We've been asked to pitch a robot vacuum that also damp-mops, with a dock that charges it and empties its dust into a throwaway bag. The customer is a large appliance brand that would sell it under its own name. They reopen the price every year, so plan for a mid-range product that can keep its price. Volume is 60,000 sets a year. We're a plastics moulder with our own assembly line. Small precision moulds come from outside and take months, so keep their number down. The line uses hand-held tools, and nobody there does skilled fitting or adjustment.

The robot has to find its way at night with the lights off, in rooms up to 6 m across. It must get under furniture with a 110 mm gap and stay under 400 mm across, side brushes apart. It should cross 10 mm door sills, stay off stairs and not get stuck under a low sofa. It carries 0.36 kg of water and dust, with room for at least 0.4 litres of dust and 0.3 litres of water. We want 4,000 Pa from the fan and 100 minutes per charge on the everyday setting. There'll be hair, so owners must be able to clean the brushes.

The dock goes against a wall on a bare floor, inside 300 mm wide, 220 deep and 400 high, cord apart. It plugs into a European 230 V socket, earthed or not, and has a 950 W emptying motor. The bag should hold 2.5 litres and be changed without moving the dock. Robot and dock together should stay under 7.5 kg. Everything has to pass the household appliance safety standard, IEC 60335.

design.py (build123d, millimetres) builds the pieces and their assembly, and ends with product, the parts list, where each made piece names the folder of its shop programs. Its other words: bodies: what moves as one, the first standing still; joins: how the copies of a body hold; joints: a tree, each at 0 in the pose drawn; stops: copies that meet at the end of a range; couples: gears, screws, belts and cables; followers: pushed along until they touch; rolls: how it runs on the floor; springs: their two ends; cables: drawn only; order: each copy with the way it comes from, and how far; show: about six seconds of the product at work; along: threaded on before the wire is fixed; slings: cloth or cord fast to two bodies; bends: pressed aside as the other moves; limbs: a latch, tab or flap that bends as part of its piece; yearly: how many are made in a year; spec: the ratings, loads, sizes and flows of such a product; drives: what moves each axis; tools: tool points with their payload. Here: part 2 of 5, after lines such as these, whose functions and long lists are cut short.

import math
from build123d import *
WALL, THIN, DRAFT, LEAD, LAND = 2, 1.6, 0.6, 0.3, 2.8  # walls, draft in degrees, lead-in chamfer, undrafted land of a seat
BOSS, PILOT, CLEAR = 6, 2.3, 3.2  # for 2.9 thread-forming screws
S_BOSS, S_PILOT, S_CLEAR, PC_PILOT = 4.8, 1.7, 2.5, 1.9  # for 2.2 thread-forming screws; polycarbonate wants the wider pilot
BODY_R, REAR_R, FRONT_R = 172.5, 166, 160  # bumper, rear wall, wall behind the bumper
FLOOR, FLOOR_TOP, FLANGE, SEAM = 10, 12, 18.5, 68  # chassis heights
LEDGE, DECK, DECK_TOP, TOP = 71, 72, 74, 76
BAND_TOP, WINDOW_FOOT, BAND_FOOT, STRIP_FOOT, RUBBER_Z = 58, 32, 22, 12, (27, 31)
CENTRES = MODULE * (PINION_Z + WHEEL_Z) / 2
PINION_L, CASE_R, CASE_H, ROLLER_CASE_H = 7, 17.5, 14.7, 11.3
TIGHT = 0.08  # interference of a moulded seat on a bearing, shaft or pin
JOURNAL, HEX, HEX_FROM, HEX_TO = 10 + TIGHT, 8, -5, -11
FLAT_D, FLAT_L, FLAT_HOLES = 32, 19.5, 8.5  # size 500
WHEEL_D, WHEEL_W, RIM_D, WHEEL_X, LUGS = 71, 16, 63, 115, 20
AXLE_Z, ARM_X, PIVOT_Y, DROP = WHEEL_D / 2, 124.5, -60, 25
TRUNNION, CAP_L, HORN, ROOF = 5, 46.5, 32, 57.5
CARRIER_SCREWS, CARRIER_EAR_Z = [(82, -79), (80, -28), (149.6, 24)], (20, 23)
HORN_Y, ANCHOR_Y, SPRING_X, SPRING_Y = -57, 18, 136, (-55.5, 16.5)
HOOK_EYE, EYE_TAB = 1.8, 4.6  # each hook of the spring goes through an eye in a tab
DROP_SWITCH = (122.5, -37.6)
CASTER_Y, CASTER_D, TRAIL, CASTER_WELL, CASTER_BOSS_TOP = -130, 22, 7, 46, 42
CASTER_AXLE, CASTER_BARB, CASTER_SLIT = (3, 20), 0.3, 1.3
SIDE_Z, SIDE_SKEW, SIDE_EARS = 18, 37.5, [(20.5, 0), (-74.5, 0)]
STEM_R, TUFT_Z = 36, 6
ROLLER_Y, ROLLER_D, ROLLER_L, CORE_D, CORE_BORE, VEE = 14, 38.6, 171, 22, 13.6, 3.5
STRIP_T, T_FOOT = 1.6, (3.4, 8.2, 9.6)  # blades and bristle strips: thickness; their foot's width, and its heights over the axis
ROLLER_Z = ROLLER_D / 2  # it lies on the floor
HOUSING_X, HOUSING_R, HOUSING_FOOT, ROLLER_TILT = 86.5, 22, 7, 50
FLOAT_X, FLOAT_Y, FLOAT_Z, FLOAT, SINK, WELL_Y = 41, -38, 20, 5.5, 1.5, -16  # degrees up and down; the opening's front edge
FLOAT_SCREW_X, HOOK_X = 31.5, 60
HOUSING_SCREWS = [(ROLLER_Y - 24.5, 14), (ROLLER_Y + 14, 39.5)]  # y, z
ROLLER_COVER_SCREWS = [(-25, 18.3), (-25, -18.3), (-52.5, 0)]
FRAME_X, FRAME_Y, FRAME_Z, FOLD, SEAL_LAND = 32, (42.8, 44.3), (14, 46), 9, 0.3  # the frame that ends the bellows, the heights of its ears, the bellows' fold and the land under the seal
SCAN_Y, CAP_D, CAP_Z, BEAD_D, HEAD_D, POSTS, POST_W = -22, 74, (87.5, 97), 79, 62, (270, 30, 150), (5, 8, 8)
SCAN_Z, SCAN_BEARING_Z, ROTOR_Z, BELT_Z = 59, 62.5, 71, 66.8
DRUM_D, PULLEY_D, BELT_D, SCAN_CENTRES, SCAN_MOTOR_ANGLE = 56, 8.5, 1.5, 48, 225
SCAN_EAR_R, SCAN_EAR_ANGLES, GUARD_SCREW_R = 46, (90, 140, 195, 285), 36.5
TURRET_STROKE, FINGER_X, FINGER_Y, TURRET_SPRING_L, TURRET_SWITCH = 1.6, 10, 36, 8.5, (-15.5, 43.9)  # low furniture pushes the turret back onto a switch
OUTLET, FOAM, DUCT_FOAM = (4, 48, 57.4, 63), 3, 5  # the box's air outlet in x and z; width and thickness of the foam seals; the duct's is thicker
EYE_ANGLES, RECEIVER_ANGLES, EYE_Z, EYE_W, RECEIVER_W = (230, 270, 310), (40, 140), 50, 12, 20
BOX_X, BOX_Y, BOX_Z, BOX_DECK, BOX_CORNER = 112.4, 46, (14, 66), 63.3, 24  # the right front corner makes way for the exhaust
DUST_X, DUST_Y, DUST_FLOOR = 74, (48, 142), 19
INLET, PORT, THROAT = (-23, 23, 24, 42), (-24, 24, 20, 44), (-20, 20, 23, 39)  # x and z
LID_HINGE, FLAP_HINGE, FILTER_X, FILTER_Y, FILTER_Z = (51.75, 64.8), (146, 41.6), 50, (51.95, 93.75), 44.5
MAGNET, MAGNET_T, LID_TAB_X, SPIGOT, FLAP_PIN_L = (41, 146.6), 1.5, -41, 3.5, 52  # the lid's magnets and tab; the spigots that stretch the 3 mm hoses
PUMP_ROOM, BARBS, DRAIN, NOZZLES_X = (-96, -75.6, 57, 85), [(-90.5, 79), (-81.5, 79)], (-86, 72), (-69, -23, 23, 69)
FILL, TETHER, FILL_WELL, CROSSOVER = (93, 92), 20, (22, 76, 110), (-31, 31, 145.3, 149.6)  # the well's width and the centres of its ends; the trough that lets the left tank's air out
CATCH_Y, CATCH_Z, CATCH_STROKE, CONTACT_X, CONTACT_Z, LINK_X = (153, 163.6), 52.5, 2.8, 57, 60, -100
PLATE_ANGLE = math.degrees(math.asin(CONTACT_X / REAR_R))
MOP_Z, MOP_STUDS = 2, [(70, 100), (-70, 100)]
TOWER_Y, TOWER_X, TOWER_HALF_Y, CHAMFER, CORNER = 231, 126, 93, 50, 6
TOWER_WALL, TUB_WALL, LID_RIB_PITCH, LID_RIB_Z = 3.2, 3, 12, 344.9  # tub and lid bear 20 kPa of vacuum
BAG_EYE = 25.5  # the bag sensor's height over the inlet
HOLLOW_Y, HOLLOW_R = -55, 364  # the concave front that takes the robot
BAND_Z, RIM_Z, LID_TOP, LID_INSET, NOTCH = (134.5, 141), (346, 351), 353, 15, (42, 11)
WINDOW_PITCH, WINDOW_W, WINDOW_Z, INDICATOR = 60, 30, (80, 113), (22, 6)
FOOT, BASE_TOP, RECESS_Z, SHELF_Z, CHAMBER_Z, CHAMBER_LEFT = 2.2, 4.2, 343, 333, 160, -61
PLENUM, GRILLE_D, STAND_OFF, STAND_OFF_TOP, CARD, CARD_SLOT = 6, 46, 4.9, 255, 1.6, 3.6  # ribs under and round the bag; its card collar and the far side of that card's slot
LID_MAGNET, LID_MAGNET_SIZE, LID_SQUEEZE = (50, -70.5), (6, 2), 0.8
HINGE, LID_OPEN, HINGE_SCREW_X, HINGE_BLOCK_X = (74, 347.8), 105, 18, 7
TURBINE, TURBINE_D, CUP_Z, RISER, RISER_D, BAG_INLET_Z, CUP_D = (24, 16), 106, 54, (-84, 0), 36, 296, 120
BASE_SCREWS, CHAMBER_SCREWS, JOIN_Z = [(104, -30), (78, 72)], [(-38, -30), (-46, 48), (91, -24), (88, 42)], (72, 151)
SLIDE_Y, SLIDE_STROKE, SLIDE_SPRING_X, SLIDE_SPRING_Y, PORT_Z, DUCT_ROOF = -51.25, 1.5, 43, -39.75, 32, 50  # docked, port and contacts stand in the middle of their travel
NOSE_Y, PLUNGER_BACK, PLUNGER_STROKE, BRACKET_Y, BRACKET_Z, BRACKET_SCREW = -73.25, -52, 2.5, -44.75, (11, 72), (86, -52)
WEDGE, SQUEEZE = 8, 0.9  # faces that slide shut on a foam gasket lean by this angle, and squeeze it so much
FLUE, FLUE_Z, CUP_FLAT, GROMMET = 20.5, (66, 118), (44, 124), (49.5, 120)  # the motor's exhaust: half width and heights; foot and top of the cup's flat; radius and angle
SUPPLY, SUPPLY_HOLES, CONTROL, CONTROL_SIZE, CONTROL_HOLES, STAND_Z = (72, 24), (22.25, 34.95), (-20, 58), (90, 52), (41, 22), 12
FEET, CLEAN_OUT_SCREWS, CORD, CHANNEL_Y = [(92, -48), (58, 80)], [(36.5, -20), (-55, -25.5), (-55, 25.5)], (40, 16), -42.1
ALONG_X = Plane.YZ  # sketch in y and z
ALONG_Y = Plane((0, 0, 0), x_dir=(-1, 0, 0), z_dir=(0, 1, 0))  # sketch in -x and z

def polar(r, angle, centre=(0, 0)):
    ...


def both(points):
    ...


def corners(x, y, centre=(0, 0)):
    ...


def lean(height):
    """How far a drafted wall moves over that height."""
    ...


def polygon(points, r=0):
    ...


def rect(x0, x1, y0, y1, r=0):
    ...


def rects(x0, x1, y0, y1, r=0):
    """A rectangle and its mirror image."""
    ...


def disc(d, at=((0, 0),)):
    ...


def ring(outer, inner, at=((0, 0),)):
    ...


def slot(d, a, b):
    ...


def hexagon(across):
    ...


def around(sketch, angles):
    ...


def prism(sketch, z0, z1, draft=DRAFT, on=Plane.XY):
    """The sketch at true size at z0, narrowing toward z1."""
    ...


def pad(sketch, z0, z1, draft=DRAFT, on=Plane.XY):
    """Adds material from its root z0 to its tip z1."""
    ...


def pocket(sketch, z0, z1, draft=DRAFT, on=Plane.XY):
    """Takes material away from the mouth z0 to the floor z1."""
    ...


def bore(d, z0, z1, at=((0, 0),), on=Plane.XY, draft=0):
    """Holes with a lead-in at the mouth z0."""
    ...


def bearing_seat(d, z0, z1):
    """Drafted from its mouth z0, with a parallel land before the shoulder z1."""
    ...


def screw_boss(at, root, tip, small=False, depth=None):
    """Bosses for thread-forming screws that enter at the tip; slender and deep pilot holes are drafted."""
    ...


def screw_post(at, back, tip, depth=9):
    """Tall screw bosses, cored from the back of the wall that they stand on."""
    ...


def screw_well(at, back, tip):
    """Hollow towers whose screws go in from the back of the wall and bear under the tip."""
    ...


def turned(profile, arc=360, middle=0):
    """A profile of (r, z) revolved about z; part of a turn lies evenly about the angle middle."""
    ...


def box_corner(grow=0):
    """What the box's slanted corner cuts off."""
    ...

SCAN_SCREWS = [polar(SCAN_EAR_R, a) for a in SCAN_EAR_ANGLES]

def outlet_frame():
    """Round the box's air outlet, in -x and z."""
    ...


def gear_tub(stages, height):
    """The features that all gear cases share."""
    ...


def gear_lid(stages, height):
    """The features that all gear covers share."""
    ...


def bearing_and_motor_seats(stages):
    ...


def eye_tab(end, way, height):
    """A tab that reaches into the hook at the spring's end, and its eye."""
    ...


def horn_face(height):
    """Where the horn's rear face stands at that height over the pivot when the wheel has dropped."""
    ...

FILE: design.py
def make_wheel_carrier():
    """Hood over the right wheel and its arm: closes the trunnions' saddles, anchors the spring, stops the arm both ways."""
    hump = disc(WHEEL_D + 5, [(0, AXLE_Z)]) & rect(-40, 40, ROOF + 1, 80)
    tab, eye = eye_tab(SPRING_Y[1], -1, AXLE_Z + HORN)
    with BuildPart() as carrier:
        pad(polygon([(75, -74.8), (135, -74.8), (135, -72), (139, -72), (144.4, -64), (144.4, -51), (145.7, -51), (145.7, 40.2), (103.3, 40.2), (103.3, -32), (75, -32)]), FLOOR_TOP, ROOF + WALL)
        add(prism(hump, 103, 128, 0, ALONG_X) & prism(rect(103.8, 127, -40, 40), ROOF + 1, 80))
        pad(Sketch() + [slot(7, p, q) for p, q in zip(CARRIER_SCREWS, [(82, -73), (80, -33), (144, 24)])], *CARRIER_EAR_Z, 0)
        pocket(polygon([(70, -72.8), (150, -72.8), (150, -49), (143.9, -49), (143.9, 38.2), (105.4, 38.2), (105.4, -34), (70, -34)]), FLOOR_TOP, ROOF)
        add(prism(disc(WHEEL_D + 2, [(0, AXLE_Z)]), 103, 128, 0, ALONG_X) & prism(rect(105.9, 125, -40, 40), ROOF - 1, 80), mode=Mode.SUBTRACT)
        pad(rect(141.8, 143.8, PIVOT_Y - 2.45, PIVOT_Y + 2.45) + rect(75.6, 77.6, PIVOT_Y - 2.45, PIVOT_Y + 2.45), ROOF, AXLE_Z + TRUNNION / 2 + 0.1)
        pocket(rect(ARM_X - 0.5, ARM_X + CASE_H + 0.5, PIVOT_Y - 2.2, horn_face(ROOF + WALL - AXLE_Z)) + rect(ARM_X - 7.5, ARM_X, -53.5, -46.5), FLOOR_TOP, ROOF + WALL, 0)
        pocket(rect(70, 93, -53, -39, 3), FLOOR_TOP, ROOF + WALL, 0)  # for the motor's lead
        pad(rect(SPRING_X - 7, SPRING_X + 8.5, ANCHOR_Y, ANCHOR_Y + 21) - rect(SPRING_X - 5, SPRING_X + 6.5, ANCHOR_Y + 2.5, 45), ROOF + WALL, AXLE_Z + HORN + 3)  # spring's anchor, with two ribs
        pad(rect(SPRING_X - 1, SPRING_X + 1, SPRING_Y[1] - 3.5, ANCHOR_Y + 1), ROOF + WALL, AXLE_Z + HORN + EYE_TAB / 2, 0)
        pocket(rect(SPRING_Y[1] - 5, SPRING_Y[1] + 0.3, ROOF + WALL, AXLE_Z + HORN + 4) - tab + eye, SPRING_X + 1, SPRING_X - 1, 0, ALONG_X)
        pad(disc(2.08, [(DROP_SWITCH[0] + d, DROP_SWITCH[1]) for d in (3.25, -3.25)]), ROOF + WALL, ROOF + WALL + 5, 0)  # pegs for the microswitch
        pocket(disc(CLEAR, CARRIER_SCREWS), *CARRIER_EAR_Z[::-1], 0)
    return carrier.part


def make_left_wheel_carrier():
    return mirror(make_wheel_carrier(), Plane.YZ)


def make_side_case():
    with BuildPart() as case:
        pad(slot(6, *SIDE_EARS), 0, WALL, 0)
        gear_tub(3, CASE_H)
        pad(disc(14.8), 0, HEX_FROM + 0.3)
        bore(JOURNAL + 0.3, WALL, HEX_FROM + 0.3, draft=DRAFT)
        pocket(disc(S_CLEAR, SIDE_EARS), WALL, 0, 0)
    return case.part


def make_side_lid():
    motor = -3 * CENTRES
    with BuildPart() as lid:
        gear_lid(3, CASE_H)
        pocket(disc(6.1, [(motor, 0)]) + disc(2.2, [(motor, FLAT_HOLES), (motor, -FLAT_HOLES)]), CASE_H + WALL, CASE_H, 0)  # 500 motor's face
    return lid.part


def make_brush_hub():
    """Three stems with a groove for a tuft beneath each."""
    seat, arms = SIDE_Z + HEX_TO, (0, 120, 240)
    with BuildPart() as hub:
        pad(disc(24) + around(rect(8, STEM_R, -3.4, 3.4), arms), TUFT_Z - 1.6, TUFT_Z + 2)
        pad(disc(13), TUFT_Z + 2, SIDE_Z + HEX_FROM - 0.3)
        pocket(hexagon(HEX + 0.06), SIDE_Z + HEX_FROM - 0.3, seat)
        pocket(disc(20) + around(rect(8, STEM_R + 1, -2.25, 2.25), arms), TUFT_Z - 1.6, TUFT_Z, 0)
        pad(disc(11), TUFT_Z, seat - 1.8, 0)
        pocket(disc(CLEAR), TUFT_Z - 1.6, seat, 0)
    return hub.part


# ---- Roller
ROLLER_PLACE = Location(Plane((-HOUSING_X, ROLLER_Y, ROLLER_Z), x_dir=(0, *polar(1, -ROLLER_TILT)), z_dir=(-1, 0, 0)))
CASE_SCREWS = [tuple((ROLLER_PLACE.inverse() * Pos(-HOUSING_X, y, z)).position)[:2] for y, z in HOUSING_SCREWS]
TUBE_L = ROLLER_L - 12


def make_roller_case():
    with BuildPart() as case:
        pad(disc(2 * HOUSING_R) & (rect(-40, 40, ROLLER_Z - HOUSING_FOOT - 60, ROLLER_Z - HOUSING_FOOT - 0.2).rotate(Axis.Z, -ROLLER_TILT)), 0, WALL, 0)  # closes the housing's end
        pad(Sketch() + [slot(6, (0, 0), p) for p in CASE_SCREWS], 0, WALL, 0)
        gear_tub(2, ROLLER_CASE_H)
        screw_boss(ROLLER_COVER_SCREWS, 0, ROLLER_CASE_H, small=True, depth=9)
        bearing_and_motor_seats(2)
        pocket(disc(S_CLEAR, CASE_SCREWS), WALL, 0, 0)
    return case.part


def make_roller_cover():
    with BuildPart() as cover:
        gear_lid(2, ROLLER_CASE_H)
        pad(disc(5.6, ROLLER_COVER_SCREWS), ROLLER_CASE_H, ROLLER_CASE_H + WALL, 0)
        pocket(disc(10, [(-2 * CENTRES, 0)]), ROLLER_CASE_H, ROLLER_CASE_H + 1, 0)  # clears the motor's shaft
        pocket(disc(S_CLEAR, ROLLER_COVER_SCREWS), ROLLER_CASE_H, ROLLER_CASE_H + WALL, 0)
    return cover.part


def tunnel(r):
    """Section of the roller's tunnel, in y and z."""
    foot = r + lean(ROLLER_Z - HOUSING_FOOT) + 0.05
    a, b = polar(r, 1, (ROLLER_Y, ROLLER_Z)), polar(r, 179, (ROLLER_Y, ROLLER_Z))
    with BuildSketch() as section:
        with BuildLine():
            ThreePointArc(a, (ROLLER_Y, ROLLER_Z + r), b)
            Polyline(b, (ROLLER_Y - foot, HOUSING_FOOT), (ROLLER_Y + foot, HOUSING_FOOT), a)
        make_face()
    return section.sketch


THROAT_Y = ROLLER_Y + HOUSING_R + 0.5


def make_roller_housing():
    front, end = ROLLER_Y - HOUSING_R, HOUSING_X + WALL
    tail, rest = FLOOR_TOP + 11 * math.tan(math.radians(FLOAT)) - 0.04, FLOOR_TOP + (WELL_Y - FLOAT_Y) * math.tan(math.radians(SINK))
    ledges = rects(HOOK_X - 8, HOOK_X + 8, front - 1.2, ROLLER_Y + HOUSING_R + 1.2)
    with BuildPart() as housing:
        pad(tunnel(HOUSING_R), -HOUSING_X, end, 0, ALONG_X)
        pad(ledges, HOUSING_FOOT, HOUSING_FOOT + 1.4, 0)
        pad(ledges, HOUSING_FOOT + 1.4, HOUSING_FOOT + WALL, 45)  # the guard's hooks let go over this ramp
        pad(Sketch() + [rects(x - 1.35, x + 1.35, front - 2.4, ROLLER_Y + HOUSING_R + 2.4) for x in (HOOK_X - 6.65, HOOK_X + 6.65)], HOUSING_FOOT, HOUSING_FOOT + 4.5)  # keep the hooks from sliding along
        pad(rect(-28, 28, ROLLER_Y, THROAT_Y + 0.6), HOUSING_FOOT, 46)  # throat
        pad(rects(FLOAT_X, FLOAT_X + 2.6, FLOAT_Y - 11, front + 3), tail, FLOAT_Z + 4)  # arms; their tails stop the float
        pad(disc(4, [(FLOAT_Y, FLOAT_Z)]), FLOAT_X + 1, FLOAT_X - 3.5, 0, ALONG_X)
        pad(disc(4, [(FLOAT_Y, FLOAT_Z)]), -FLOAT_X - 1, -FLOAT_X + 3.5, 0, ALONG_X)
        pad(rects(70, 80, front - 11, front + 1), rest, rest + WALL, 0)  # meet the chassis when the robot is lifted
        for (y, z), root in zip(HOUSING_SCREWS, (HOUSING_FOOT, 32)):
            pad(rect(-HOUSING_X, -HOUSING_X + 7, y - 2.4, y + 2.4), root, z + 2.4)
        add(prism(tunnel(HOUSING_R - 1.8), -HOUSING_X, HOUSING_X + 1, 0, ALONG_X) & prism(rect(-100, HOUSING_X, -20, 50), HOUSING_FOOT, 50), mode=Mode.SUBTRACT)
        pocket(rect(-26, 26, ROLLER_Y + WALL, THROAT_Y - 1.5), HOUSING_FOOT, 44)
        pocket(rect(HOUSING_X - 1, end + 1, ROLLER_Y - 6.3, ROLLER_Y + 6.3), HOUSING_FOOT, ROLLER_Z + 6.05)  # slot for the bearing cap
        pocket(rect(-29, 29, 19, 47), THROAT_Y + 1, THROAT_Y, 0, ALONG_Y)
        pocket(rect(*INLET, 3), THROAT_Y, THROAT_Y - 2.5, 0, ALONG_Y)
        pocket(rect(-20, 45, 0, 50), -HOUSING_X - 1, -HOUSING_X, 0, ALONG_X)
        pocket(rect(-20, 45, 0, 50), end + 1, end, 0, ALONG_X)
        bore(S_PILOT, -HOUSING_X, -HOUSING_X + 5.5, HOUSING_SCREWS, ALONG_X)
    return housing.part


def make_roller_guard():
    """Snaps under the housing and keeps the roller's bearing cap in its slot."""
    y0, y1, under, barb = ROLLER_Y - HOUSING_R - 1.3, ROLLER_Y + HOUSING_R + 1.3, HOUSING_FOOT - WALL, HOUSING_FOOT + 1.85
    with BuildPart() as guard:
        pad(rect(-HOUSING_X + 0.3, HOUSING_X + 4, y0 - 1.4, y1 + 1.4, 2), under, HOUSING_FOOT)
        pad(rect(-HOUSING_X + 0.3, -HOUSING_X + 6, y0, y1), under, under - THIN)  # passes under the roller's driven end
        pocket(rect(-HOUSING_X, HOUSING_X - 0.5, ROLLER_Y - 15.5, ROLLER_Y + 15.5), HOUSING_FOOT, under)
        pad(rect(HOUSING_X + 0.2, HOUSING_X + 3.5, ROLLER_Y - 5, ROLLER_Y + 5), HOUSING_FOOT, ROLLER_Z - 6.05)
        for y, way in ((y0, -1), (y1, 1)):
            hook = polygon([(y, HOUSING_FOOT), (y + way * 1.2, HOUSING_FOOT), (y + way * 1.1, 11.6), (y + way * 0.2, 11.6), (y - way * 0.5, barb + 0.45), (y - way * 0.5, barb), (y, barb)])
            add((prism(hook, -HOUSING_X, HOUSING_X, 0, ALONG_X) & prism(rects(HOOK_X - 5, HOOK_X + 5, y - 3, y + 3), HOUSING_FOOT, 12)).solids())
            pocket(rects(HOOK_X - 14, HOOK_X + 14, *sorted((y + way * lean(barb - under), y - way * 1.5))), under, barb)  # frees the hook's root
    return guard.part


SCRAPER_L, SCRAPER_Y = 2 * HOUSING_X - 12, ROLLER_Y + HOUSING_R - 4.7
SCRAPER = [(0, 0), (0, -3), (1, -3), (1, -1), (5, -1), (5, 0)]  # y and z, from the guard's underside


def make_scraper():
    """Soft lip behind the roller, which folds back over an edge."""
    with BuildPart() as lip:
        pad(polygon(SCRAPER), -SCRAPER_L / 2, SCRAPER_L / 2, 0, ALONG_X)
    return lip.part


def inlet_plan(grow=0):
    """The way from the roller into the box, in x and z."""
    return rect(INLET[0] - grow, INLET[1] + grow, INLET[2] - grow, INLET[3] + grow, 3 + grow)


def make_bellows():
    """One deep fold between two glued lands: 14 mm of wall for the 7 mm that the housing floats."""
    half, wall = (FRAME_Y[0] - THROAT_Y) / 2, 0.8
    with BuildPart() as bellows:
        for way in (1, -1):
            loft([Pos(0, 0, way * z) * inlet_plan(grow) for grow, z in ((FOLD, 0), (FOLD, wall + 0.3), (3, half))], ruled=True)
        for way in (1, -1):
            loft([Pos(0, 0, way * z) * inlet_plan(grow) for grow, z in ((FOLD - wall, 0), (FOLD - wall, 0.5), (2.8, half - wall))], ruled=True, mode=Mode.SUBTRACT)
        pocket(inlet_plan(), half, -half, 0)
    return bellows.part


def make_inlet_frame():
    """Carries the bellows' far end and the seal to the box; its wedge-shaped ears drop into the chassis."""
    (y0, y1), (z0, z1) = FRAME_Y, FRAME_Z
    with BuildPart() as frame:
        pad(rect(-FRAME_X, FRAME_X, z0, INLET[3] + FOLD) + rect(8, 24, z0, SEAM - 0.1), y0, y1, 0, ALONG_Y)
        pad(rects(FRAME_X - 1, FRAME_X + 3, y0 - 0.35, y1 + 0.35), z1, z0)
        pad(inlet_plan(FOAM + 0.5), y1, y1 + SEAL_LAND, 0, ALONG_Y)
        pocket(inlet_plan(), y0, y1 + SEAL_LAND, 0, ALONG_Y)
    return frame.part


def make_inlet_seal():
    """Between frame and box: squeezed 42%, and 27% when the box stands back against its catch."""
    with BuildPart() as seal:
        pad(inlet_plan(FOAM + 0.1) - inlet_plan(), 0, FOAM, 0)
    return seal.part


def core_outline():
    """The core's section: six lands, and between them a T-slot for each blade and bristle strip."""
    neck, (width, low, high), r = STRIP_T / 2 + 0.1, T_FOOT, CORE_D / 2
    half = [(low - 0.1, width / 2 + 0.1), (high, width / 2 + 0.1), (high, neck), (math.sqrt(r * r - neck * neck), neck), polar(r, 20)]
    land = [(x, -y) for x, y in half[::-1]] + half
    return [tuple(Vector(x, y).rotate(Axis.Z, 30 + 60 * k))[:2] for k in range(6) for x, y in land]


def core_bore():
    return [polar(CORE_BORE / 2 / math.cos(math.radians(15)), 15 + 30 * k) for k in range(12)]


def make_roller_tube():
    with BuildPart() as tube:
        pad(polygon(core_outline()) - polygon(core_bore()), -TUBE_L / 2, TUBE_L / 2, 0, ALONG_X)
    return tube.part


def make_roller_end():
    """Plug with a hair guard. At one end its flared hexagon takes the drive and lets the roller tilt out; at the other its bore takes the idle pin."""
    with BuildPart() as end:
        pad(disc(28), 0, 4.5)
        pad(disc(CORE_BORE - 0.04), 0, -8)
        pocket(disc(25.2), 4.5, 1.3)
        pocket(ring(CORE_BORE - 2.8, 6.2), -8, -5.6)
        pocket(hexagon(HEX + 1), 1.3, -4.2, 5.2)
        bore(2.95, -4.2, -8)
    return end.part


def vee(thick, half, z):
    """A blade's section at that height over the axis: straight at the core, a V at the tip."""
    v = VEE * (z - CORE_D / 2) / (ROLLER_D - CORE_D) * 2
    return Wire.make_polygon([(-half, -v + thick[0], z), (0, v + thick[0], z), (half, -v + thick[0], z), (half, -v + thick[1], z), (0, v + thick[1], z), (-half, -v + thick[1], z)])


def make_roller_strip(straight=False):
    """Blade or bristle strip. Its T-foot slides into the core, and the roller's ends shut it in."""
    (width, low, high), half, sides = T_FOOT, TUBE_L / 2 - 0.1, (-STRIP_T / 2, STRIP_T / 2)
    with BuildPart() as strip:
        pad(rect(-width / 2, width / 2, low, high) + rect(*sides, low, ROLLER_D / 2 + 1 if straight else CORE_D / 2), -half, half, 0, ALONG_X)
        if not straight:
            add(Solid.make_loft([vee(sides, half, z) for z in (CORE_D / 2, ROLLER_D / 2 + 1)], ruled=True))
        add(prism(disc(ROLLER_D), -ROLLER_L, ROLLER_L, 0, ALONG_X), mode=Mode.INTERSECT)
    return strip.part


def make_roller_blade():
    return make_roller_strip()


def make_bearing_cap():
    with BuildPart() as cap:
        pad(rect(-7.5, 7.5, -7.5, 7.5, 2), 0, 1.6, 0)
        pad(rect(-6, 6, -6, 6, 1), 1.6, 5.4)
        bore(7 - TIGHT, 0, 3)  # bearing 683
        pocket(disc(5.2), 0, 4, 0)
    return cap.part


def make_pivot_clamp():
    with BuildPart() as clamp:
        pad(rect(-4, FLOAT_X - FLOAT_SCREW_X - 0.5, -4.5, 4.5, 1.5), 0, WALL, 0)
        pocket(disc(CLEAR), WALL, 0, 0)
    return clamp.part


# ---- Caster, about its swivel axis
def make_caster_fork():
    """In each cheek the axle bears on a saddle of the stiff rear jaw, a wall keeps it in endwise, and the barb of the front jaw keeps it from falling out."""
    (d, length), axle_z, foot = CASTER_AXLE, CASTER_D / 2, CASTER_D / 2 - 4
    seat, end, barb = disc(d, [(TRAIL, axle_z)]), length / 2 + 0.3, TRAIL - d / 2 + CASTER_BARB
    with BuildPart() as fork:
        pad(disc(CASTER_WELL - 3), 14, 29.4)
        pocket(disc(CASTER_WELL - 6.6), 14, 27.4)
        pad(rects(7.3, end, TRAIL - 6, TRAIL + 6) + rects(7.3, end + THIN, barb + CASTER_SLIT - lean(27.4 - foot), TRAIL + d), 27.4, foot)
        pad(disc(9) + rect(-1.2, 1.2, -6, 0), 27.4, 23)
        add(prism(rect(-1.4, 1.4, -21.3, -4.7), 27.4, 3) & prism(polygon([(-23, 13), (-4, 3.2), (-4, 28), (-23, 28)]), -2, 2, 0, ALONG_X))  # skid that lifts the roller onto a sill
        pad(disc(9), 29.4, 29.9, 0)
        bore(4 - TIGHT, 29.9, 23)
        pocket(rects(7, end + 2, barb, barb + CASTER_SLIT), foot, axle_z + 10)  # frees the front jaw: the roller pulls out for cleaning
        mouth = prism(rects(7, end, barb, TRAIL + d / 2 + lean(axle_z - foot)), foot, axle_z + d)
        add(mouth & prism(seat + rect(barb, TRAIL + d, foot, axle_z), -end, end, 0, ALONG_X), mode=Mode.SUBTRACT)
        for way in (1, -1):
            pocket(seat & rect(0, TRAIL, foot, axle_z + d), way * end, way * 7, 0, ALONG_X)
    return fork.part


def make_caster_roller():
    with BuildPart() as roller:
        for way in (1, -1):
            pad(disc(CASTER_D), 0, way * 6.6, 4)
            pocket(ring(CASTER_D - 6, 8), way * 6.6, way * 1.2)
            pad(disc(7), way * 6.6, way * 7.2, 0)
            bore(3.35, way * 7.2, 0, draft=DRAFT)
    return roller.part


STEM_L = CASTER_BOSS_TOP + 0.3 - 23
STEM = [(0, -STEM_L), (1.6, -STEM_L), (2, 0.4 - STEM_L), (2, 0), (3.5, 0), (3.5, 1.3), (3.2, 1.6), (0, 1.6)]


def make_caster_stem():
    with BuildPart() as stem:
        add(turned(STEM))
    return stem.part


# ---- Scanner, about its own axis
SCAN_MOTOR = polar(SCAN_CENTRES, SCAN_MOTOR_ANGLE)
SCAN_MOTOR_SCREWS = [polar(FLAT_HOLES, SCAN_MOTOR_ANGLE + a, SCAN_MOTOR) for a in (90, -90)]
GUARD_SCREWS = [polar(GUARD_SCREW_R, a) for a in POSTS]


def make_scanner_base():
    """Carries the head and its motor. The turret guard slides in its three slots, between a spring and a switch."""
    top, (x, y), end = SCAN_Z + WALL, TURRET_SWITCH, FINGER_Y + TURRET_SPRING_L
    slots = [slot(S_BOSS + 0.1, p, (p[0], p[1] + TURRET_STROKE + 0.3)) for p in GUARD_SCREWS]
    with BuildPart() as base:
        pad(disc(BEAD_D + 1) + slot(28, (0, 0), SCAN_MOTOR) + [slot(9, (0, 0), p) for p in SCAN_SCREWS] + disc(12, GUARD_SCREWS) + rect(x - 7, FINGER_X + 4, 0, end + 2, 1), SCAN_Z, top, 0)
        pad(disc(28), top, SCAN_BEARING_Z)
        pad(disc(24.94), SCAN_BEARING_Z, SCAN_BEARING_Z + LAND, 0)  # bearing 6805, bonded
        pad(disc(24.94), SCAN_BEARING_Z + LAND, SCAN_BEARING_Z + 7, 2)
        pad(rect(FINGER_X - 3.8, FINGER_X + 3.8, FINGER_Y - 1, end + THIN) - rect(FINGER_X - 2.45, FINGER_X + 2.45, 0, end), top, top + 5)  # the spring's trough
        pad(disc(2.08, [(x + side * 3.25, y) for side in (1, -1)]), top, top + 5, 0)  # pegs for the microswitch
        pocket(disc(21), SCAN_BEARING_Z + 7, top)
        pocket(disc(7) + disc(6.1, [SCAN_MOTOR]) + disc(2.2, SCAN_MOTOR_SCREWS) + disc(CLEAR, SCAN_SCREWS) + slots + disc(3, [(0, 24.8)]), top, SCAN_Z, 0)
    return base.part


def make_scanner_rotor():
    with BuildPart() as rotor:
        pad(disc(HEAD_D), ROTOR_Z, ROTOR_Z + WALL, 0)
        pad(disc(41), ROTOR_Z, SCAN_BEARING_Z)
        bearing_seat(37.06, SCAN_BEARING_Z, SCAN_BEARING_Z + 7)  # bearing 6805, bonded
        pocket(disc(35.4), SCAN_BEARING_Z, ROTOR_Z, 3)
        pad(ring(DRUM_D + 2 * lean(ROTOR_Z - BELT_Z), DRUM_D - 3), ROTOR_Z, SCAN_BEARING_Z)  # belt drum
        pocket(around(rect(DRUM_D / 2 - 3, DRUM_D / 2 + 1, -2.5, 2.5), [6, *range(0, 360, 24)]), SCAN_BEARING_Z, SCAN_BEARING_Z + 2)  # 15 teeth; one is half as wide, and marks zero
        pad(ring(HEAD_D - 3.5, HEAD_D - 6), ROTOR_Z + WALL, ROTOR_Z + WALL + 1.5, 0)  # centres the hood
        screw_boss(both([(17, 8)]), ROTOR_Z + WALL, 78, small=True)
        pocket(disc(5), SCAN_BEARING_Z, ROTOR_Z + WALL, 0)
    return rotor.part


def make_scanner_hood():
    with BuildPart() as hood:
        pad(disc(HEAD_D), ROTOR_Z + WALL, 93)
        pocket(disc(HEAD_D - 2 * THIN), ROTOR_Z + WALL, 93 - THIN)
        pocket(rects(7, 17, 22, 34), ROTOR_Z + WALL, CAP_Z[0])  # for the laser and the lens
    return hood.part


def make_scanner_pulley():
    r = PULLEY_D / 2
    with BuildPart() as pulley:
        add(turned([(0, -3.5), (2.5, -3.5), (2.5, -2), (r + 1.3, -2), (r + 1.3, -1.2), (r, -0.5), (r, 0.5), (r + 1.3, 1.2), (r + 1.3, 2), (0, 2)]))
        bore(2 - TIGHT, -3.5, 2)
    return pulley.part


def make_turret_guard():
    """The bead round the scanner, with the three posts that carry its cap. Low furniture pushes it back until it meets the top plate."""
    r, base = BEAD_D / 2, SCAN_Z + WALL
    with BuildPart() as guard:
        add(turned([(33, DECK_TOP), (r, DECK_TOP), (r - 0.05, TOP + 1), (r - 0.7, TOP + 1.8), (r - 1.7, TOP + 1.8), (r - 2.6, TOP + 0.5), (33, TOP + 0.5)]))
        for angle, width in zip(POSTS, POST_W):
            post = around(rect(30, r, -width / 2, width / 2), [angle])
            pad(post & ring(CAP_D - 0.2, 66), TOP, CAP_Z[0])
            pad(around(rect(30, r, -width / 2 - 1.5, width / 2 + 1.5), [angle]) & ring(BEAD_D - 2, 66), TOP + 0.5, TOP + 4.5, 24)  # flares into the bead
            pad(post & ring(CAP_D - 3, 66), TOP, CAP_Z[1] - 1.8)  # glued inside the cap
        # Feet that slide on the scanner's base, and fingers for the spring and the switch
        pad(around(rect(GUARD_SCREW_R - 0.9, GUARD_SCREW_R + 0.9, -5, 5), POSTS), DECK_TOP, base)
        pad(disc(S_BOSS + lean(DECK_TOP - SCAN_Z + 0.2), GUARD_SCREWS), DECK_TOP, SCAN_Z - 0.2)
        bore(PC_PILOT, SCAN_Z - 0.2, SCAN_Z + 7.5, GUARD_SCREWS, draft=DRAFT)
        pad(rects(FINGER_X - 2, FINGER_X + 2, FINGER_Y - 2.5, FINGER_Y + lean(DECK_TOP - base - 2)), DECK_TOP, base + 0.5)
    return guard.part


def make_turret_cap():
    z0, z1 = CAP_Z
    with BuildPart() as cap:
        pad(disc(CAP_D), z0, z1)
        chamfer(cap.edges().group_by(Axis.Z)[-1], 1.1)
        pocket(disc(CAP_D - 3), z0, z1 - 1.8)
    return cap.part


# ---- Dust and water box
def box_plan(inset=0):
    return (rect(inset - BOX_X, BOX_X - inset, BOX_Y + inset, 180) - box_corner(-inset)) & disc(2 * (REAR_R - inset))


def dust_plan(grow=0, front=DUST_Y[0]):
    with BuildSketch() as plan:
        add(rect(-DUST_X - grow, DUST_X + grow, front, DUST_Y[1] + grow))
        fillet(plan.vertices().group_by(Axis.Y)[-1], 22 + grow)
    return plan.sketch


def plate_place(side):
    """Frame of a charging plate: on the box's rear wall, y outward."""
    return Rot(0, 0, -side * PLATE_ANGLE) * Pos(0, REAR_R, 0)


PLATE_PEGS = [tuple((plate_place(side) * Pos(0, -5.5)).position)[:2] for side in (1, -1)]
NOZZLES = [(x, BARBS[1][1]) for x in NOZZLES_X]


def fill_well(grow=0):
    width, front, back = FILL_WELL
    return slot(width + 2 * grow, (FILL[0], front), (FILL[0], back))


def manifold(grow=0):
    """The closed channel under the dust floor, from the pump to the nozzles."""
    return slot(3 + 2 * grow, BARBS[1], NOZZLES[-1])


def make_box():
    """Dust chamber open at the top; round and under it the water tank, open at the bottom."""
    z0, z1 = BOX_Z
    x0, x1, y0, y1 = PUMP_ROOM
    (hinge_y, hinge_z), (pin_y, pin_z), pin_end = LID_HINGE, FLAP_HINGE, FLAP_PIN_L / 2 + 0.4
    trough_x0, trough_x1, trough_y0, trough_y1 = CROSSOVER
    dry = dust_plan(1.3, 0) + rect(PORT[0] - 3.6, PORT[1] + 3.6, 100, 180) + rect(x0 - 1.3, 0, y0 - 1.3, y1 + 1.3)
    pad_room, under_pads = rect(THIN - BOX_X, LINK_X + EYE_W / 2 + 0.1, BOX_Y + THIN, y0 + 3), rect(-BOX_X, LINK_X + EYE_W / 2 + 1.4, BOX_Y, y0 + 4.3)
    with BuildPart() as box:
        pad(box_plan(), z1, z0)
        pocket(box_plan(THIN), z1, BOX_DECK, 0)
        pad(dust_plan(THIN, BOX_Y + 1) + rects(DUST_X, DUST_X + 4.5, BOX_Y + 1, hinge_y + 3.5) + rect(trough_x0 - 1.5, trough_x1 + 1.5, DUST_Y[1], trough_y1), BOX_DECK, hinge_z, 0)
        pad((disc(6.4, [MAGNET]) + rect(MAGNET[0] - 2, MAGNET[0] + 2, DUST_Y[1], MAGNET[1])) - disc(4.1, [MAGNET]), BOX_DECK, hinge_z, 0)
        # Kerbs: those round the filler and the crossover are welded to the cover, the low one keeps rinsing water from the electrics
        pad(fill_well(1.5) - fill_well() + rect(trough_x0 - 1.5, trough_x1 + 1.5, trough_y0 - 1.4, trough_y1 + 1.4) + disc(2.4, PLATE_PEGS) + disc(3, [(FILL[0], FILL[1] - TETHER)]), BOX_DECK, z1, 0)
        pad((rect(x0 - 1.3, x1, BOX_Y + 1, y1 + 1.3) + under_pads) & box_plan(1), BOX_DECK, BOX_DECK + 1.2, 0)
        pocket(dust_plan(), z1, DUST_FLOOR)
        pocket(rect(*PUMP_ROOM, 2), z1, DUST_FLOOR)
        pocket(pad_room, z1, BAND_TOP)
        pocket(box_plan(2) - dry - under_pads, z0, BOX_DECK - THIN)
        pocket(box_plan(2) - dry, z0, BAND_TOP - THIN)
        pocket(box_plan(2) - manifold(1.5) - disc(5, [DRAIN]) + manifold(), z0, DUST_FLOOR - WALL, 0)
        pocket(rect(*CROSSOVER), z1, PORT[3] + WALL)
        pad(disc(SPIGOT, BARBS), DUST_FLOOR, DUST_FLOOR + 5.5)  # pick-up and drip spigots
        pad(disc(SPIGOT, BARBS[:1]), DUST_FLOOR - WALL, z0 + 0.6, 0)  # the pick-up reaches down to the tank's bottom
        pocket(disc(1.3, BARBS), z0, DUST_FLOOR + 5.5)
        pocket(disc(2.5, [DRAIN]), z0, DUST_FLOOR)  # drains the pump's room onto the mop
        pad(disc(17, [FILL]), BOX_DECK - THIN, BOX_DECK - 5)
        pocket(disc(14, [FILL]), BOX_DECK, BOX_DECK - 5, 0)
        pocket(rects(DUST_X - 1, DUST_X + 3.4, hinge_y - 1.2, hinge_y + 1.2), z1, hinge_z - 1.15, 0)  # lid's pivots
        pocket(rect(LINK_X - EYE_W / 2 - 0.1, LINK_X + EYE_W / 2 + 0.1, BOX_Y - 1, BOX_Y + 3), z1, BAND_TOP)
        pocket(Sketch() + [plate_place(side) * rect(-12.2, 12.2, -3, 1) for side in (1, -1)], z1, z1 - 0.6, 0)
        pocket(Sketch() + [plate_place(side) * rect(-12.2, 12.2, -0.6, 1) for side in (1, -1)], z1, z1 - 1.2, 0)
        # Pockets over the port: the middle one guides the catch
        gallery = disc(2 * REAR_R - 3.6)
        pocket((rect(-10.3, 10.3, 152.7, 180) + rects(12, 25, trough_y1 + 1.4, 180)) & gallery, z1, PORT[3] + WALL)
        pocket(rect(-8, 8, 162, 168), z1, CATCH_Z - 1.5)
        pad(disc(3, [(0, 158)]), PORT[3] + WALL, CATCH_Z - CATCH_STROKE)
        pocket(disc(2, both([(6, 159), (18, 157)])), PORT[3] + WALL, PORT[3], 0)  # weep holes of these pockets, and of the deck
        pocket(rects(84, 90, BOX_DECK, BOX_DECK + 1.5), 145, 134, 0, ALONG_Y)
        # Inlet and outlet, and the emptying port with the grooves for its flap's pin
        pocket(rect(*INLET, 3) + rect(-OUTLET[1], -OUTLET[0], *OUTLET[2:]), BOX_Y - 1, DUST_Y[0] + 1.5, 0, ALONG_Y)
        pocket(rect(PORT[0] - 0.3, PORT[1] + 0.3, PORT[2] - 0.3, PORT[3] + 0.3, 2), REAR_R + 1, DUST_Y[1] + WALL, on=ALONG_Y)
        pocket(rect(-pin_end, pin_end, pin_z - 0.95, pin_z + 0.95), REAR_R + 1, pin_y - 0.9, 0.5, ALONG_Y)
        for side in (1, -1):  # round beds for the pin's ends
            pad(rect(pin_y - 1.2, pin_y - 0.3, pin_z - 1.2, pin_z + 1.2) - disc(1.54, [FLAP_HINGE]), side * (PORT[1] + 0.2), side * pin_end, 0, ALONG_X)
        pocket(rect(*THROAT, 3), DUST_Y[1] + WALL, DUST_Y[1] - 1.5, 0, ALONG_Y)
    return box.part


def make_tank_bottom():
    z0 = BOX_Z[0]
    with BuildPart() as bottom:
        pad(box_plan(0.55), z0, FLOOR_TOP, 0)
        pad(box_plan(2.1) - box_plan(3.3), z0, z0 + 1.5, 0)  # welding spigot
        pad(disc(12, MOP_STUDS), FLOOR_TOP, 6)
        bore(9.15, 6, FLOOR_TOP, MOP_STUDS, draft=DRAFT)
        pad(disc(3.6, NOZZLES), FLOOR_TOP, 7)  # the narrow nozzles share out each stroke of the pump
        pocket(disc(1.15, NOZZLES), 7, z0)
        pocket(disc(2.5, [DRAIN]), z0, FLOOR_TOP, 0)
    return bottom.part


def make_box_cover():
    z1 = BOX_Z[1]
    with BuildPart() as cover:
        pad(box_plan(), z1, z1 + THIN, 0)
        pad(rects(BOX_X - 3, BOX_X - 1.8, 80, 115), z1, z1 - 1.5, 0)
        pocket(dust_plan(1.9, LID_HINGE[0] - 1.9) + fill_well() + rect(-6.4, 6.4, 157, 164.1) + rect(LID_TAB_X - 7, LID_TAB_X + 7, 140, 149, 2) + slot(7.4, (MAGNET[0], 140), MAGNET), z1, z1 + THIN, 0)
    return cover.part


def filter_plan(grow=0):
    return rect(-FILTER_X - grow, FILTER_X + grow, FILTER_Y[0] - grow, FILTER_Y[1] + grow)


def make_box_lid():
    """Hinged lid; the cassette beneath it takes both filters."""
    (y, z), (y0, y1) = LID_HINGE, FILTER_Y
    with BuildPart() as lid:
        pad(dust_plan(1.5, y) + rect(LID_TAB_X - 5.5, LID_TAB_X + 5.5, 140, 147.5, 1.5), z, z + THIN, 0)
        pad(slot(6.4, (MAGNET[0], DUST_Y[1]), MAGNET), z, z + THIN, 0)
        pad(disc(6.4, [MAGNET]), z + THIN, BOX_Z[1] + THIN, 0)
        pocket(disc(4.1, [MAGNET]), z, z + 0.3 + MAGNET_T, 0)
        pad(disc(2 * THIN, [(y, z)]), 0.4 - DUST_X, DUST_X - 0.4, 0, ALONG_X)
        pad(disc(2.2, [(y, z)]), -DUST_X - 3.2, DUST_X + 3.2, 0, ALONG_X)
        pad(filter_plan(1.8), z, FILTER_Z)
        pocket(filter_plan(), FILTER_Z, FILTER_Z + 11.5)  # seat for the filters
        pocket(filter_plan(-0.6), FILTER_Z, z - THIN)
        pocket(filter_plan(-0.6) & rect(-FILTER_X, FILTER_X, y + THIN, y1), FILTER_Z, z)
        pocket(rect(-OUTLET[1], -OUTLET[0], OUTLET[2] - 0.5, z - WALL), y0 - 3, y + WALL, on=ALONG_Y)
    return lid.part


def make_filter_seal():
    """Inside the box's front wall: lets only filtered air to the outlet, and closes the gap along the lid's hinge."""
    with BuildPart() as seal:
        pad(outlet_frame() + rect(0.1 - DUST_X, DUST_X - 0.1, OUTLET[3], OUTLET[3] + FOAM), 0, FOAM, 0)
    return seal.part

def make_catch():
    """Button with a barb that stands behind the upper shell's rim. The finger that presses it hooks over its lip and draws the box out."""
    top, (front, back), floor = BOX_Z[1], CATCH_Y, CATCH_Z + THIN
    skirt, barb = PORT[3] + WALL + CATCH_STROKE + 0.2, top + 4.3
    ramp = back - 0.8 - 2.6 / math.tan(math.radians(25))
    body = polygon([(front, skirt), (front + WALL, skirt), (front + WALL, CATCH_Z), (back, CATCH_Z), (back, floor + 2), (back - 1.4, floor + 2), (back - 1.4, floor), (front + WALL, floor),
                    (front + WALL, top - THIN), (back, top - THIN), (back, top), (front, top)])
    with BuildPart() as catch:
        for side in (1, -1):
            pad(body, 0, side * 10, 0.5, ALONG_X)
            pad(polygon([(ramp, top - 0.5), (back, top - 0.5), (back, barb), (back - 0.8, barb), (ramp, barb - 2.6)]), 0, side * 6, 0.5, ALONG_X)
    return catch.part


def make_flap():
    """Emptying flap, about its pin: the tower's suction lifts it toward +y."""
    seat, foot = DUST_Y[1] + WALL - FLAP_HINGE[0], THROAT[2] - 1.5 - FLAP_HINGE[1]
    with BuildPart() as flap:
        pad(rect(THROAT[0] - 2, THROAT[1] + 2, foot, -2, 1), seat, seat + 1.4, 0, ALONG_Y)
        pad(rects(12, 21, -3, 0), seat, 0, 0, ALONG_Y)
        pad(rects(2.2, 3.4, -10, -0.95), seat, 1.4, on=ALONG_Y)  # keep the spring in the middle
        for x0, x1 in ((12, 23.6), (-12, -23.6)):
            pad(disc(3.8), x0, x1, 0, ALONG_X)
            bore(1.6, x1, x0, on=ALONG_X)
    return flap.part


def make_inlet_flap():
    """Thin rubber that the robot's own suction bends inward."""
    with BuildPart() as flap:
        pad(rect(INLET[0] - 2, INLET[1] + 2, -21.7, 0, 1), 0, 0.5, 0)
    return flap.part


def make_fill_plug():
    """With a raised tab to pull it by, and a tether whose eye sits on a peg."""
    with BuildPart() as plug:
        pad(disc(19) + disc(7, [(0, -TETHER)]), 0, 1.5, 0)
        pad(rect(-1.5, 1.5, -TETHER, 0), 0, 1, 0)
        pad(rect(-5, 5, 6, 8), 0, 4, 0)
        pad(rect(-5, 5, 6, 19, 0.9), 2.5, 4, 0)
        pad(disc(14.3), 0, -5, 0)
        pocket(disc(11), -5, 0, 0)
        pocket(disc(1) + disc(2.7, [(0, -TETHER)]), 1.5, 0, 0)  # the small hole lets air into the tank as the pump empties it
    return plug.part


def bent_strip(path, thick, radius, width):
    """Strip along a path in y and z, which is its inner face; it lies to the path's left."""
    with BuildPart() as strip:
        with BuildSketch(ALONG_X.offset(-width / 2)):
            with BuildLine():
                FilletPolyline(*path, radius=radius)
                offset(amount=thick, side=Side.LEFT)
            make_face()
        extrude(amount=width)
    return strip.part


PLATE = dict(width=24, face=10, tab=8, thick=0.5, radius=0.5, hole=2.6, peg=5.5)
CONTACT = dict(width=5, nose=12, leg=25, thick=0.4, radius=0.8, hole=1.5, eye=2.5)


def make_charging_plate():
    """Its face lies on the box's rear wall, its tab over a peg under the cover."""
    p = PLATE
    with BuildPart() as plate:
        add(bent_strip([(-p["tab"], 0), (0, 0), (0, -p["face"])], p["thick"], p["radius"], p["width"]))
        pocket(disc(p["hole"], [(0, -p["peg"])]), 1, -1, 0)
    return plate.part


def mop_plan(inset=0):
    return disc(2 * (REAR_R + 1 - inset)) & rect(inset - 135, 135 - inset, BOX_Y + 10 + inset, 180)


def make_mop_holder():
    with BuildPart() as holder:
        pad(mop_plan(), MOP_Z, 7.5)
        pocket(mop_plan(THIN), 7.5, MOP_Z + 1.8)
        pad(ring(9, 6.4, NOZZLES), MOP_Z + 1.8, 6.5, 0)  # a cup under each nozzle
        pocket(disc(3, [*NOZZLES, DRAIN]), 7.5, MOP_Z, 0)
        pad(disc(7.5, MOP_STUDS), MOP_Z + 1.8, 6, 0)
        pad(disc(5, MOP_STUDS), 6, 10.5)
        pad(disc(4.9, MOP_STUDS), 10.5, 11, 45)
        pocket(disc(2.4, MOP_STUDS), MOP_Z, 9.5, 0)
    return holder.part


def make_mop_socket():
    """Rubber ring that grips a 5 mm stud of the mop holder."""
    with BuildPart() as socket:
        pad(disc(9), 0, FLOOR_TOP - 6)
        bore(4.7, 0, FLOOR_TOP - 6)
    return socket.part


def make_mop_cloth():
    with BuildPart() as cloth:
        pad(mop_plan(1), 0, 2, 0)
    return cloth.part


# ---- Tower
def octagon(inset=0):
    a, b, c = TOWER_X - inset, TOWER_HALF_Y - inset, CHAMFER - inset * (2 - math.sqrt(2))
    return polygon([(a - c, -b), (a, c - b), (a, b - c), (a - c, b), (c - a, b), (-a, b - c), (-a, c - b), (c - a, -b)], max(CORNER - inset / 2, 3))


def hollow(inset=0):
    return disc(2 * (HOLLOW_R + inset), [(0, HOLLOW_Y - HOLLOW_R)]) & rect(-150, 150, -150, 0)


def lower_plan(inset, front):
    return octagon(inset) - hollow(front)


def channel_plan(grow=0):
    return rect(-31 - grow, 31 + grow, CHANNEL_Y + WALL - grow, 21 + grow, 2 + grow) + slot(39 + 2 * grow, (-10, 0), RISER)


def channel_face(z):
    """Where the channel's leaning front stands at that height."""
    return CHANNEL_Y + (z - BASE_TOP) * math.tan(math.radians(WEDGE))


def channel(grow, z0, z1):
    behind = polygon([(channel_face(0) + WALL - grow, 0), (60, 0), (60, 60), (channel_face(60) + WALL - grow, 60)])
    return prism(channel_plan(grow), z0, z1) & prism(behind, -120, 60, 0, ALONG_X)


def clean_out_plan(grow=0):
    return channel_plan(1.5 + grow) + [slot(7 + 2 * grow, (x, y), (x - 8 * (x > 0), y * (1 if x > 0 else 0.6))) for x, y in CLEAN_OUT_SCREWS]


def opening(grow=0):
    """Mouth of the bag chamber and the shelf beside it."""
    a, y0, y1, c = 104.5 + grow, -59.5 - grow, 61 + grow, 27 + grow * (2 - math.sqrt(2))
    return polygon([(a - c, y0), (a, y0 + c), (a, y1 - c), (a - c, y1), (c - a, y1), (-a, y1 - c), (-a, y0 + c), (c - a, y0)], 10 + grow)


def lid_recess(grow=0):
    """The lid's outline, squared off at the back where its corners swing."""
    return octagon(LID_INSET - 0.6 - grow) + rect(-80 - grow, 80 + grow, 40, HINGE[0] + 6.3 + grow, 3 + 2 * grow)


def tub_plan(grow=0):
    return opening(grow) & rect(CHAMBER_LEFT - grow, 150, -100, 100)


def stand_offs(width):
    """Ribs up the tub's walls, which keep a way for the air all round the bag."""
    stripes = [*(rect(x - width / 2, x + width / 2, -70, 70) for x in range(-42, 67, 22)), *(rect(-70, 110, y - width / 2, y + width / 2) for y in (-22, 0, 22))]
    return (Sketch() + stripes) & (tub_plan(0.5) - tub_plan(-STAND_OFF))


def windows(grow=0):
    return Sketch() + [rect(x - WINDOW_W / 2 - grow, x + WINDOW_W / 2 + grow, WINDOW_Z[0] - grow, WINDOW_Z[1] + grow) for x in (-WINDOW_PITCH, 0, WINDOW_PITCH)]


CUP_SCREWS = [polar(CUP_D / 2 + 3.5, a, TURBINE) for a in (0, 180, 270)]
SUPPLY_SCREWS, CONTROL_SCREWS = corners(*SUPPLY_HOLES, SUPPLY), corners(*CONTROL_HOLES, CONTROL)
RISER_TOP, ELBOW_X, LOOM_HOLE = BAG_INLET_Z - 20, CHAMBER_LEFT - 2.3, (-60, -30)
RISER_L = RISER_TOP - DUCT_ROOF - WALL
BAG_HOLDER = Pos(CHAMBER_LEFT + lean(RECESS_Z - BAG_INLET_Z), 0, BAG_INLET_Z) * Location(ALONG_X) * Rot(-DRAFT, 0, 0)


def port_plan(grow=0):
    """The emptying port, in x and z."""
    return rect(PORT[0] - grow, PORT[1] + grow, PORT[2] - grow, PORT[3] + grow, 2 + grow)


def make_tower_base():
    """Floor of the tower, with the suction channel from the port to the riser."""
    with BuildPart() as base:
        pad(lower_plan(TOWER_WALL - 0.2, 2), FOOT, BASE_TOP, 0)
        pad(lower_plan(TOWER_WALL + 0.2, 2.4) - lower_plan(TOWER_WALL + 2.2, 4.4), BASE_TOP, BASE_TOP + 4.5)
        pad(clean_out_plan(WALL), BASE_TOP, BASE_TOP + WALL, 0)
        add(channel(WALL, BASE_TOP, DUCT_ROOF + WALL))
        pad(disc(RISER_D + 4, [RISER]), DUCT_ROOF + WALL, DUCT_ROOF + 8)
        pad(disc(S_BOSS, CLEAN_OUT_SCREWS), BASE_TOP, 11)
        pocket(clean_out_plan(0.2), FOOT, BASE_TOP, 0)
        add(channel(0, FOOT, DUCT_ROOF), mode=Mode.SUBTRACT)
        bore(S_PILOT, BASE_TOP, 9.8, CLEAN_OUT_SCREWS)
        bore(RISER_D + 0.2, DUCT_ROOF + 8, DUCT_ROOF + WALL, [RISER])
        pocket(disc(RISER_D - 4, [RISER]), FOOT, DUCT_ROOF + WALL, 0)
        screw_well(both(BASE_SCREWS), FOOT, JOIN_Z[0])
        screw_boss(SUPPLY_SCREWS + CONTROL_SCREWS, BASE_TOP, STAND_Z, depth=8.6)
        pad(rects(59, 61, BRACKET_Y - 5, BRACKET_Y + 9), BASE_TOP, BRACKET_Z[0] + 9)  # forks that take the dock bracket's foot
        pocket(rects(57, 63, BRACKET_Y - 0.9, BRACKET_Y + WALL + 0.9), BRACKET_Z[0] + 9, BRACKET_Z[0] - 0.2, 5)
        pocket(port_plan(1.5), CHANNEL_Y, channel_face(DUCT_ROOF) + 3, on=ALONG_Y)
    return base.part


def make_clean_out_cover():
    with BuildPart() as cover:
        pad(clean_out_plan(), FOOT, BASE_TOP, 0)
        pad((channel_plan(-0.2) - channel_plan(-1.4)) & rect(-150, 150, CHANNEL_Y + 5, 100), BASE_TOP, BASE_TOP + 2.5)
        pocket(disc(S_CLEAR, CLEAN_OUT_SCREWS), BASE_TOP, FOOT, 0)
    return cover.part


def make_lower_shell():
    top, (x, y) = BAND_Z[0], BRACKET_SCREW
    vents = Sketch() + [rect(TURBINE[1] + 5 * k + 0.9, TURBINE[1] + 5 * k + 4.1, z + 1, z + 16) for k in range(-4, 4) for z in range(FLUE_Z[0], FLUE_Z[1] - 16, 17)]
    with BuildPart() as shell:
        pad(lower_plan(-0.5, -0.5), FOOT, top)
        pocket(lower_plan(TOWER_WALL - 0.5, 1.7), FOOT, top - WALL)
        screw_post(both(BASE_SCREWS), top, JOIN_Z[0])
        pad(rects(x - 1.15, x + 1.15, y - 12, y - 2.5), top - 1, BRACKET_Z[1] + 1)  # ties for the dock bracket's posts
        screw_post(both([BRACKET_SCREW]), top, BRACKET_Z[1])
        screw_well(CHAMBER_SCREWS, top - WALL, JOIN_Z[1])
        pocket(disc(CUP_D + 3, [TURBINE]) + disc(RISER_D + 2, [RISER]) + disc(14, [LOOM_HOLE]), FOOT, top, 0)
        pocket(windows() + rect(-33.3, 33.3, 13.2, 50.8, 8) + rects(CONTACT_X - 3.9, CONTACT_X + 3.9, CONTACT_Z - 6.8, CONTACT_Z + 6.8), -70, HOLLOW_Y + 5, on=ALONG_Y)
        for side in (1, -1):
            pocket(vents, side * (TOWER_X + 1), side * (TOWER_X - 5), on=ALONG_X)
        pocket(disc(11.1, [(-CORD[0], CORD[1])]) & rect(-60, 0, CORD[1] - 5, CORD[1] + 5), TOWER_HALF_Y + 1, TOWER_HALF_Y - 4, 0, ALONG_Y)  # cord bushing
    return shell.part


def hollow_wall(outer, inner):
    """The layer between two insets of the tower's concave front."""
    return prism(hollow(inner), FOOT, BAND_Z[0], -DRAFT) - prism(hollow(outer), FOOT, BAND_Z[0], -DRAFT)


BEACONS = [(x, sum(WINDOW_Z) / 2) for x in (-WINDOW_PITCH, 0, WINDOW_PITCH)]
BEACON_Y = HOLLOW_Y + 11


def make_beacon_panel():
    """Three infrared panes on one backing, with a socket for a beacon behind each."""
    with BuildPart() as panel:
        add(hollow_wall(1.72, 3.3) & prism(rect(-79, 79, WINDOW_Z[0] - 3, WINDOW_Z[1] + 3), -80, 0, 0, ALONG_Y))
        add(hollow_wall(0.3, 2) & prism(windows(-0.3), -45, -80, on=ALONG_Y))
        add((prism(ring(8.6, 4.8, BEACONS), -62, BEACON_Y, on=ALONG_Y) - prism(hollow(2.5), FOOT, BAND_Z[0], -DRAFT)).solids())
    return panel.part


def make_band():
    z0, z1 = BAND_Z
    with BuildPart() as band:
        pad(octagon(-0.2), z0, z1)
        pad(octagon(TOWER_WALL + 0.2), z1, z1 + 2.8, 0)  # tongue inside the upper shell
        pocket(octagon(TOWER_WALL + 1.5), z1 + 2.8, z0 + WALL)
        pocket(rect(-16, 16, -TOWER_HALF_Y, -80), z1 + 2.8, z1, 0)
        pocket(disc(CUP_D + 3, [TURBINE]) + disc(RISER_D + 2, [RISER]) + disc(14, [LOOM_HOLE]) + disc(10.1, CHAMBER_SCREWS), z1, z0, 0)
    return band.part


def make_tower_shell():
    z0, (w, h) = BAND_Z[1], INDICATOR
    with BuildPart() as shell:
        pad(octagon(), z0, RIM_Z[0])
        pocket(octagon(TOWER_WALL), z0, RIM_Z[0])
        pocket(rect(-w / 2, w / 2, -TOWER_HALF_Y - 1, TOWER_WALL + 1 - TOWER_HALF_Y), z0, z0 + h)
    return shell.part


def make_indicator():
    (w, h), back = INDICATOR, TOWER_WALL + 0.1
    with BuildPart() as lens:
        pad(rect(0.15 - w / 2, w / 2 - 0.15, 0, h - 0.1), back, 0, on=ALONG_Y)
        pad(rect(-w / 2 - 3, w / 2 + 3, 0, h + 3), back, back + 1.5, on=ALONG_Y)
        pad(ring(5.6, 3.05, [(0, h / 2)]), back + 1.5, 9, on=ALONG_Y)  # socket for the lamp
    return lens.part


def make_bag_chamber():
    """The tower's top rim, the seat for its lid, and the tub that holds the bag."""
    (z0, z1), inset, (hinge_y, hinge_z) = RIM_Z, lean(RIM_Z[0] - BAND_Z[1]), HINGE
    heel_y = hinge_y + Vector(TOWER_HALF_Y - LID_INSET - hinge_y, z0 - hinge_z).rotate(Axis.Z, -LID_OPEN).X  # the open lid's rear edge
    floor, (magnet_d, magnet_t) = CHAMBER_Z + TUB_WALL, LID_MAGNET_SIZE
    spokes = around(rect(0, 110, -0.9, 0.9), range(0, 360, 60)) + around(rect(12, 110, -0.9, 0.9), range(30, 360, 60)) + around(rect(40, 110, -0.9, 0.9), range(15, 360, 30)) + disc(5)
    with BuildPart() as chamber:
        pad(octagon(inset), z0, z1 - 1.5)
        pad(octagon(inset + 0.1), z1 - 1.5, z1, 35)
        pad(octagon(inset + TOWER_WALL + 0.15), z0, z0 - 2.8, 0)  # tongue inside the upper shell
        pocket(octagon(inset + TOWER_WALL + 1.6), z0 - 2.8, z1 - WALL)
        pad(lid_recess(WALL), z1 - WALL, RECESS_Z - WALL)
        pad(opening(TUB_WALL + 0.1) + rect(-HINGE_SCREW_X - 7, HINGE_SCREW_X + 7, 0, hinge_y + 8), RECESS_Z - WALL, SHELF_Z + 3)
        pad(opening(TUB_WALL), RECESS_Z - WALL, SHELF_Z - WALL)
        pad(opening(TUB_WALL) & rect(CHAMBER_LEFT - TUB_WALL, 150, -100, 100), RECESS_Z - WALL, CHAMBER_Z)
        pad(rect(-94, -68, -30, 30, 6), SHELF_Z - WALL, SHELF_Z - 8)
        pad(rect(ELBOW_X - 0.8, CHAMBER_LEFT + 0.5, -24, 24), SHELF_Z - WALL, RISER_TOP - 6)
        pocket(lid_recess(), z1, RECESS_Z)
        # Under the lid
        pocket(opening(), RECESS_Z, SHELF_Z)
        pocket(tub_plan(), RECESS_Z, floor)
        pocket(disc(GRILLE_D, [TURBINE]), floor, CHAMBER_Z, 0)
        pad((Pos(*TURBINE) * spokes) & tub_plan(-STAND_OFF - 2), CHAMBER_Z, floor + PLENUM)  # carry filter and bag clear of the floor, and bar the motor's inlet
        pad(stand_offs(2.8), floor, STAND_OFF_TOP, 0.5)
        pad(disc(magnet_d + 3, both([LID_MAGNET])), RECESS_Z - WALL, RECESS_Z - magnet_t - THIN, 0)
        pocket(disc(magnet_d + 0.1, both([LID_MAGNET])), RECESS_Z, RECESS_Z - magnet_t, 0)
        pocket(rect(-92, -70, -28, 28, 4), SHELF_Z, SHELF_Z - 6)  # for the cleaning tool
        pocket(rect(-HINGE_SCREW_X - 5, HINGE_SCREW_X + 5, 65.8, hinge_y + 6), RECESS_Z, RECESS_Z - 5)
        pocket(rect(-71, 71, hinge_y, hinge_y + 5.8), RECESS_Z, RECESS_Z - 0.5, 0)  # clears the lid's heel
        pad(rects(HINGE_SCREW_X + 6, 68, heel_y - 3, heel_y), RECESS_Z, z0 - 0.4)  # the open lid wedges between these and the rim, which spares its hinge
        pocket(disc(S_CLEAR, both([(4, hinge_y - 1.5)])), RECESS_Z, SHELF_Z + 3, 0)
        screw_boss(CHAMBER_SCREWS + CUP_SCREWS, CHAMBER_Z, JOIN_Z[1])
        pocket(rect(-26, 26, RISER_TOP - 8, BAG_INLET_Z + 24) + rect(-8, 8, BAG_INLET_Z, BAG_INLET_Z + BAG_EYE + 4), ELBOW_X - 2, ELBOW_X, 0, ALONG_X)
        pocket(disc(RISER_D - 4, [(0, BAG_INLET_Z)]) + disc(3, [(0, BAG_INLET_Z + BAG_EYE)]), ELBOW_X, CHAMBER_LEFT + 2, 0, ALONG_X)
    return chamber.part
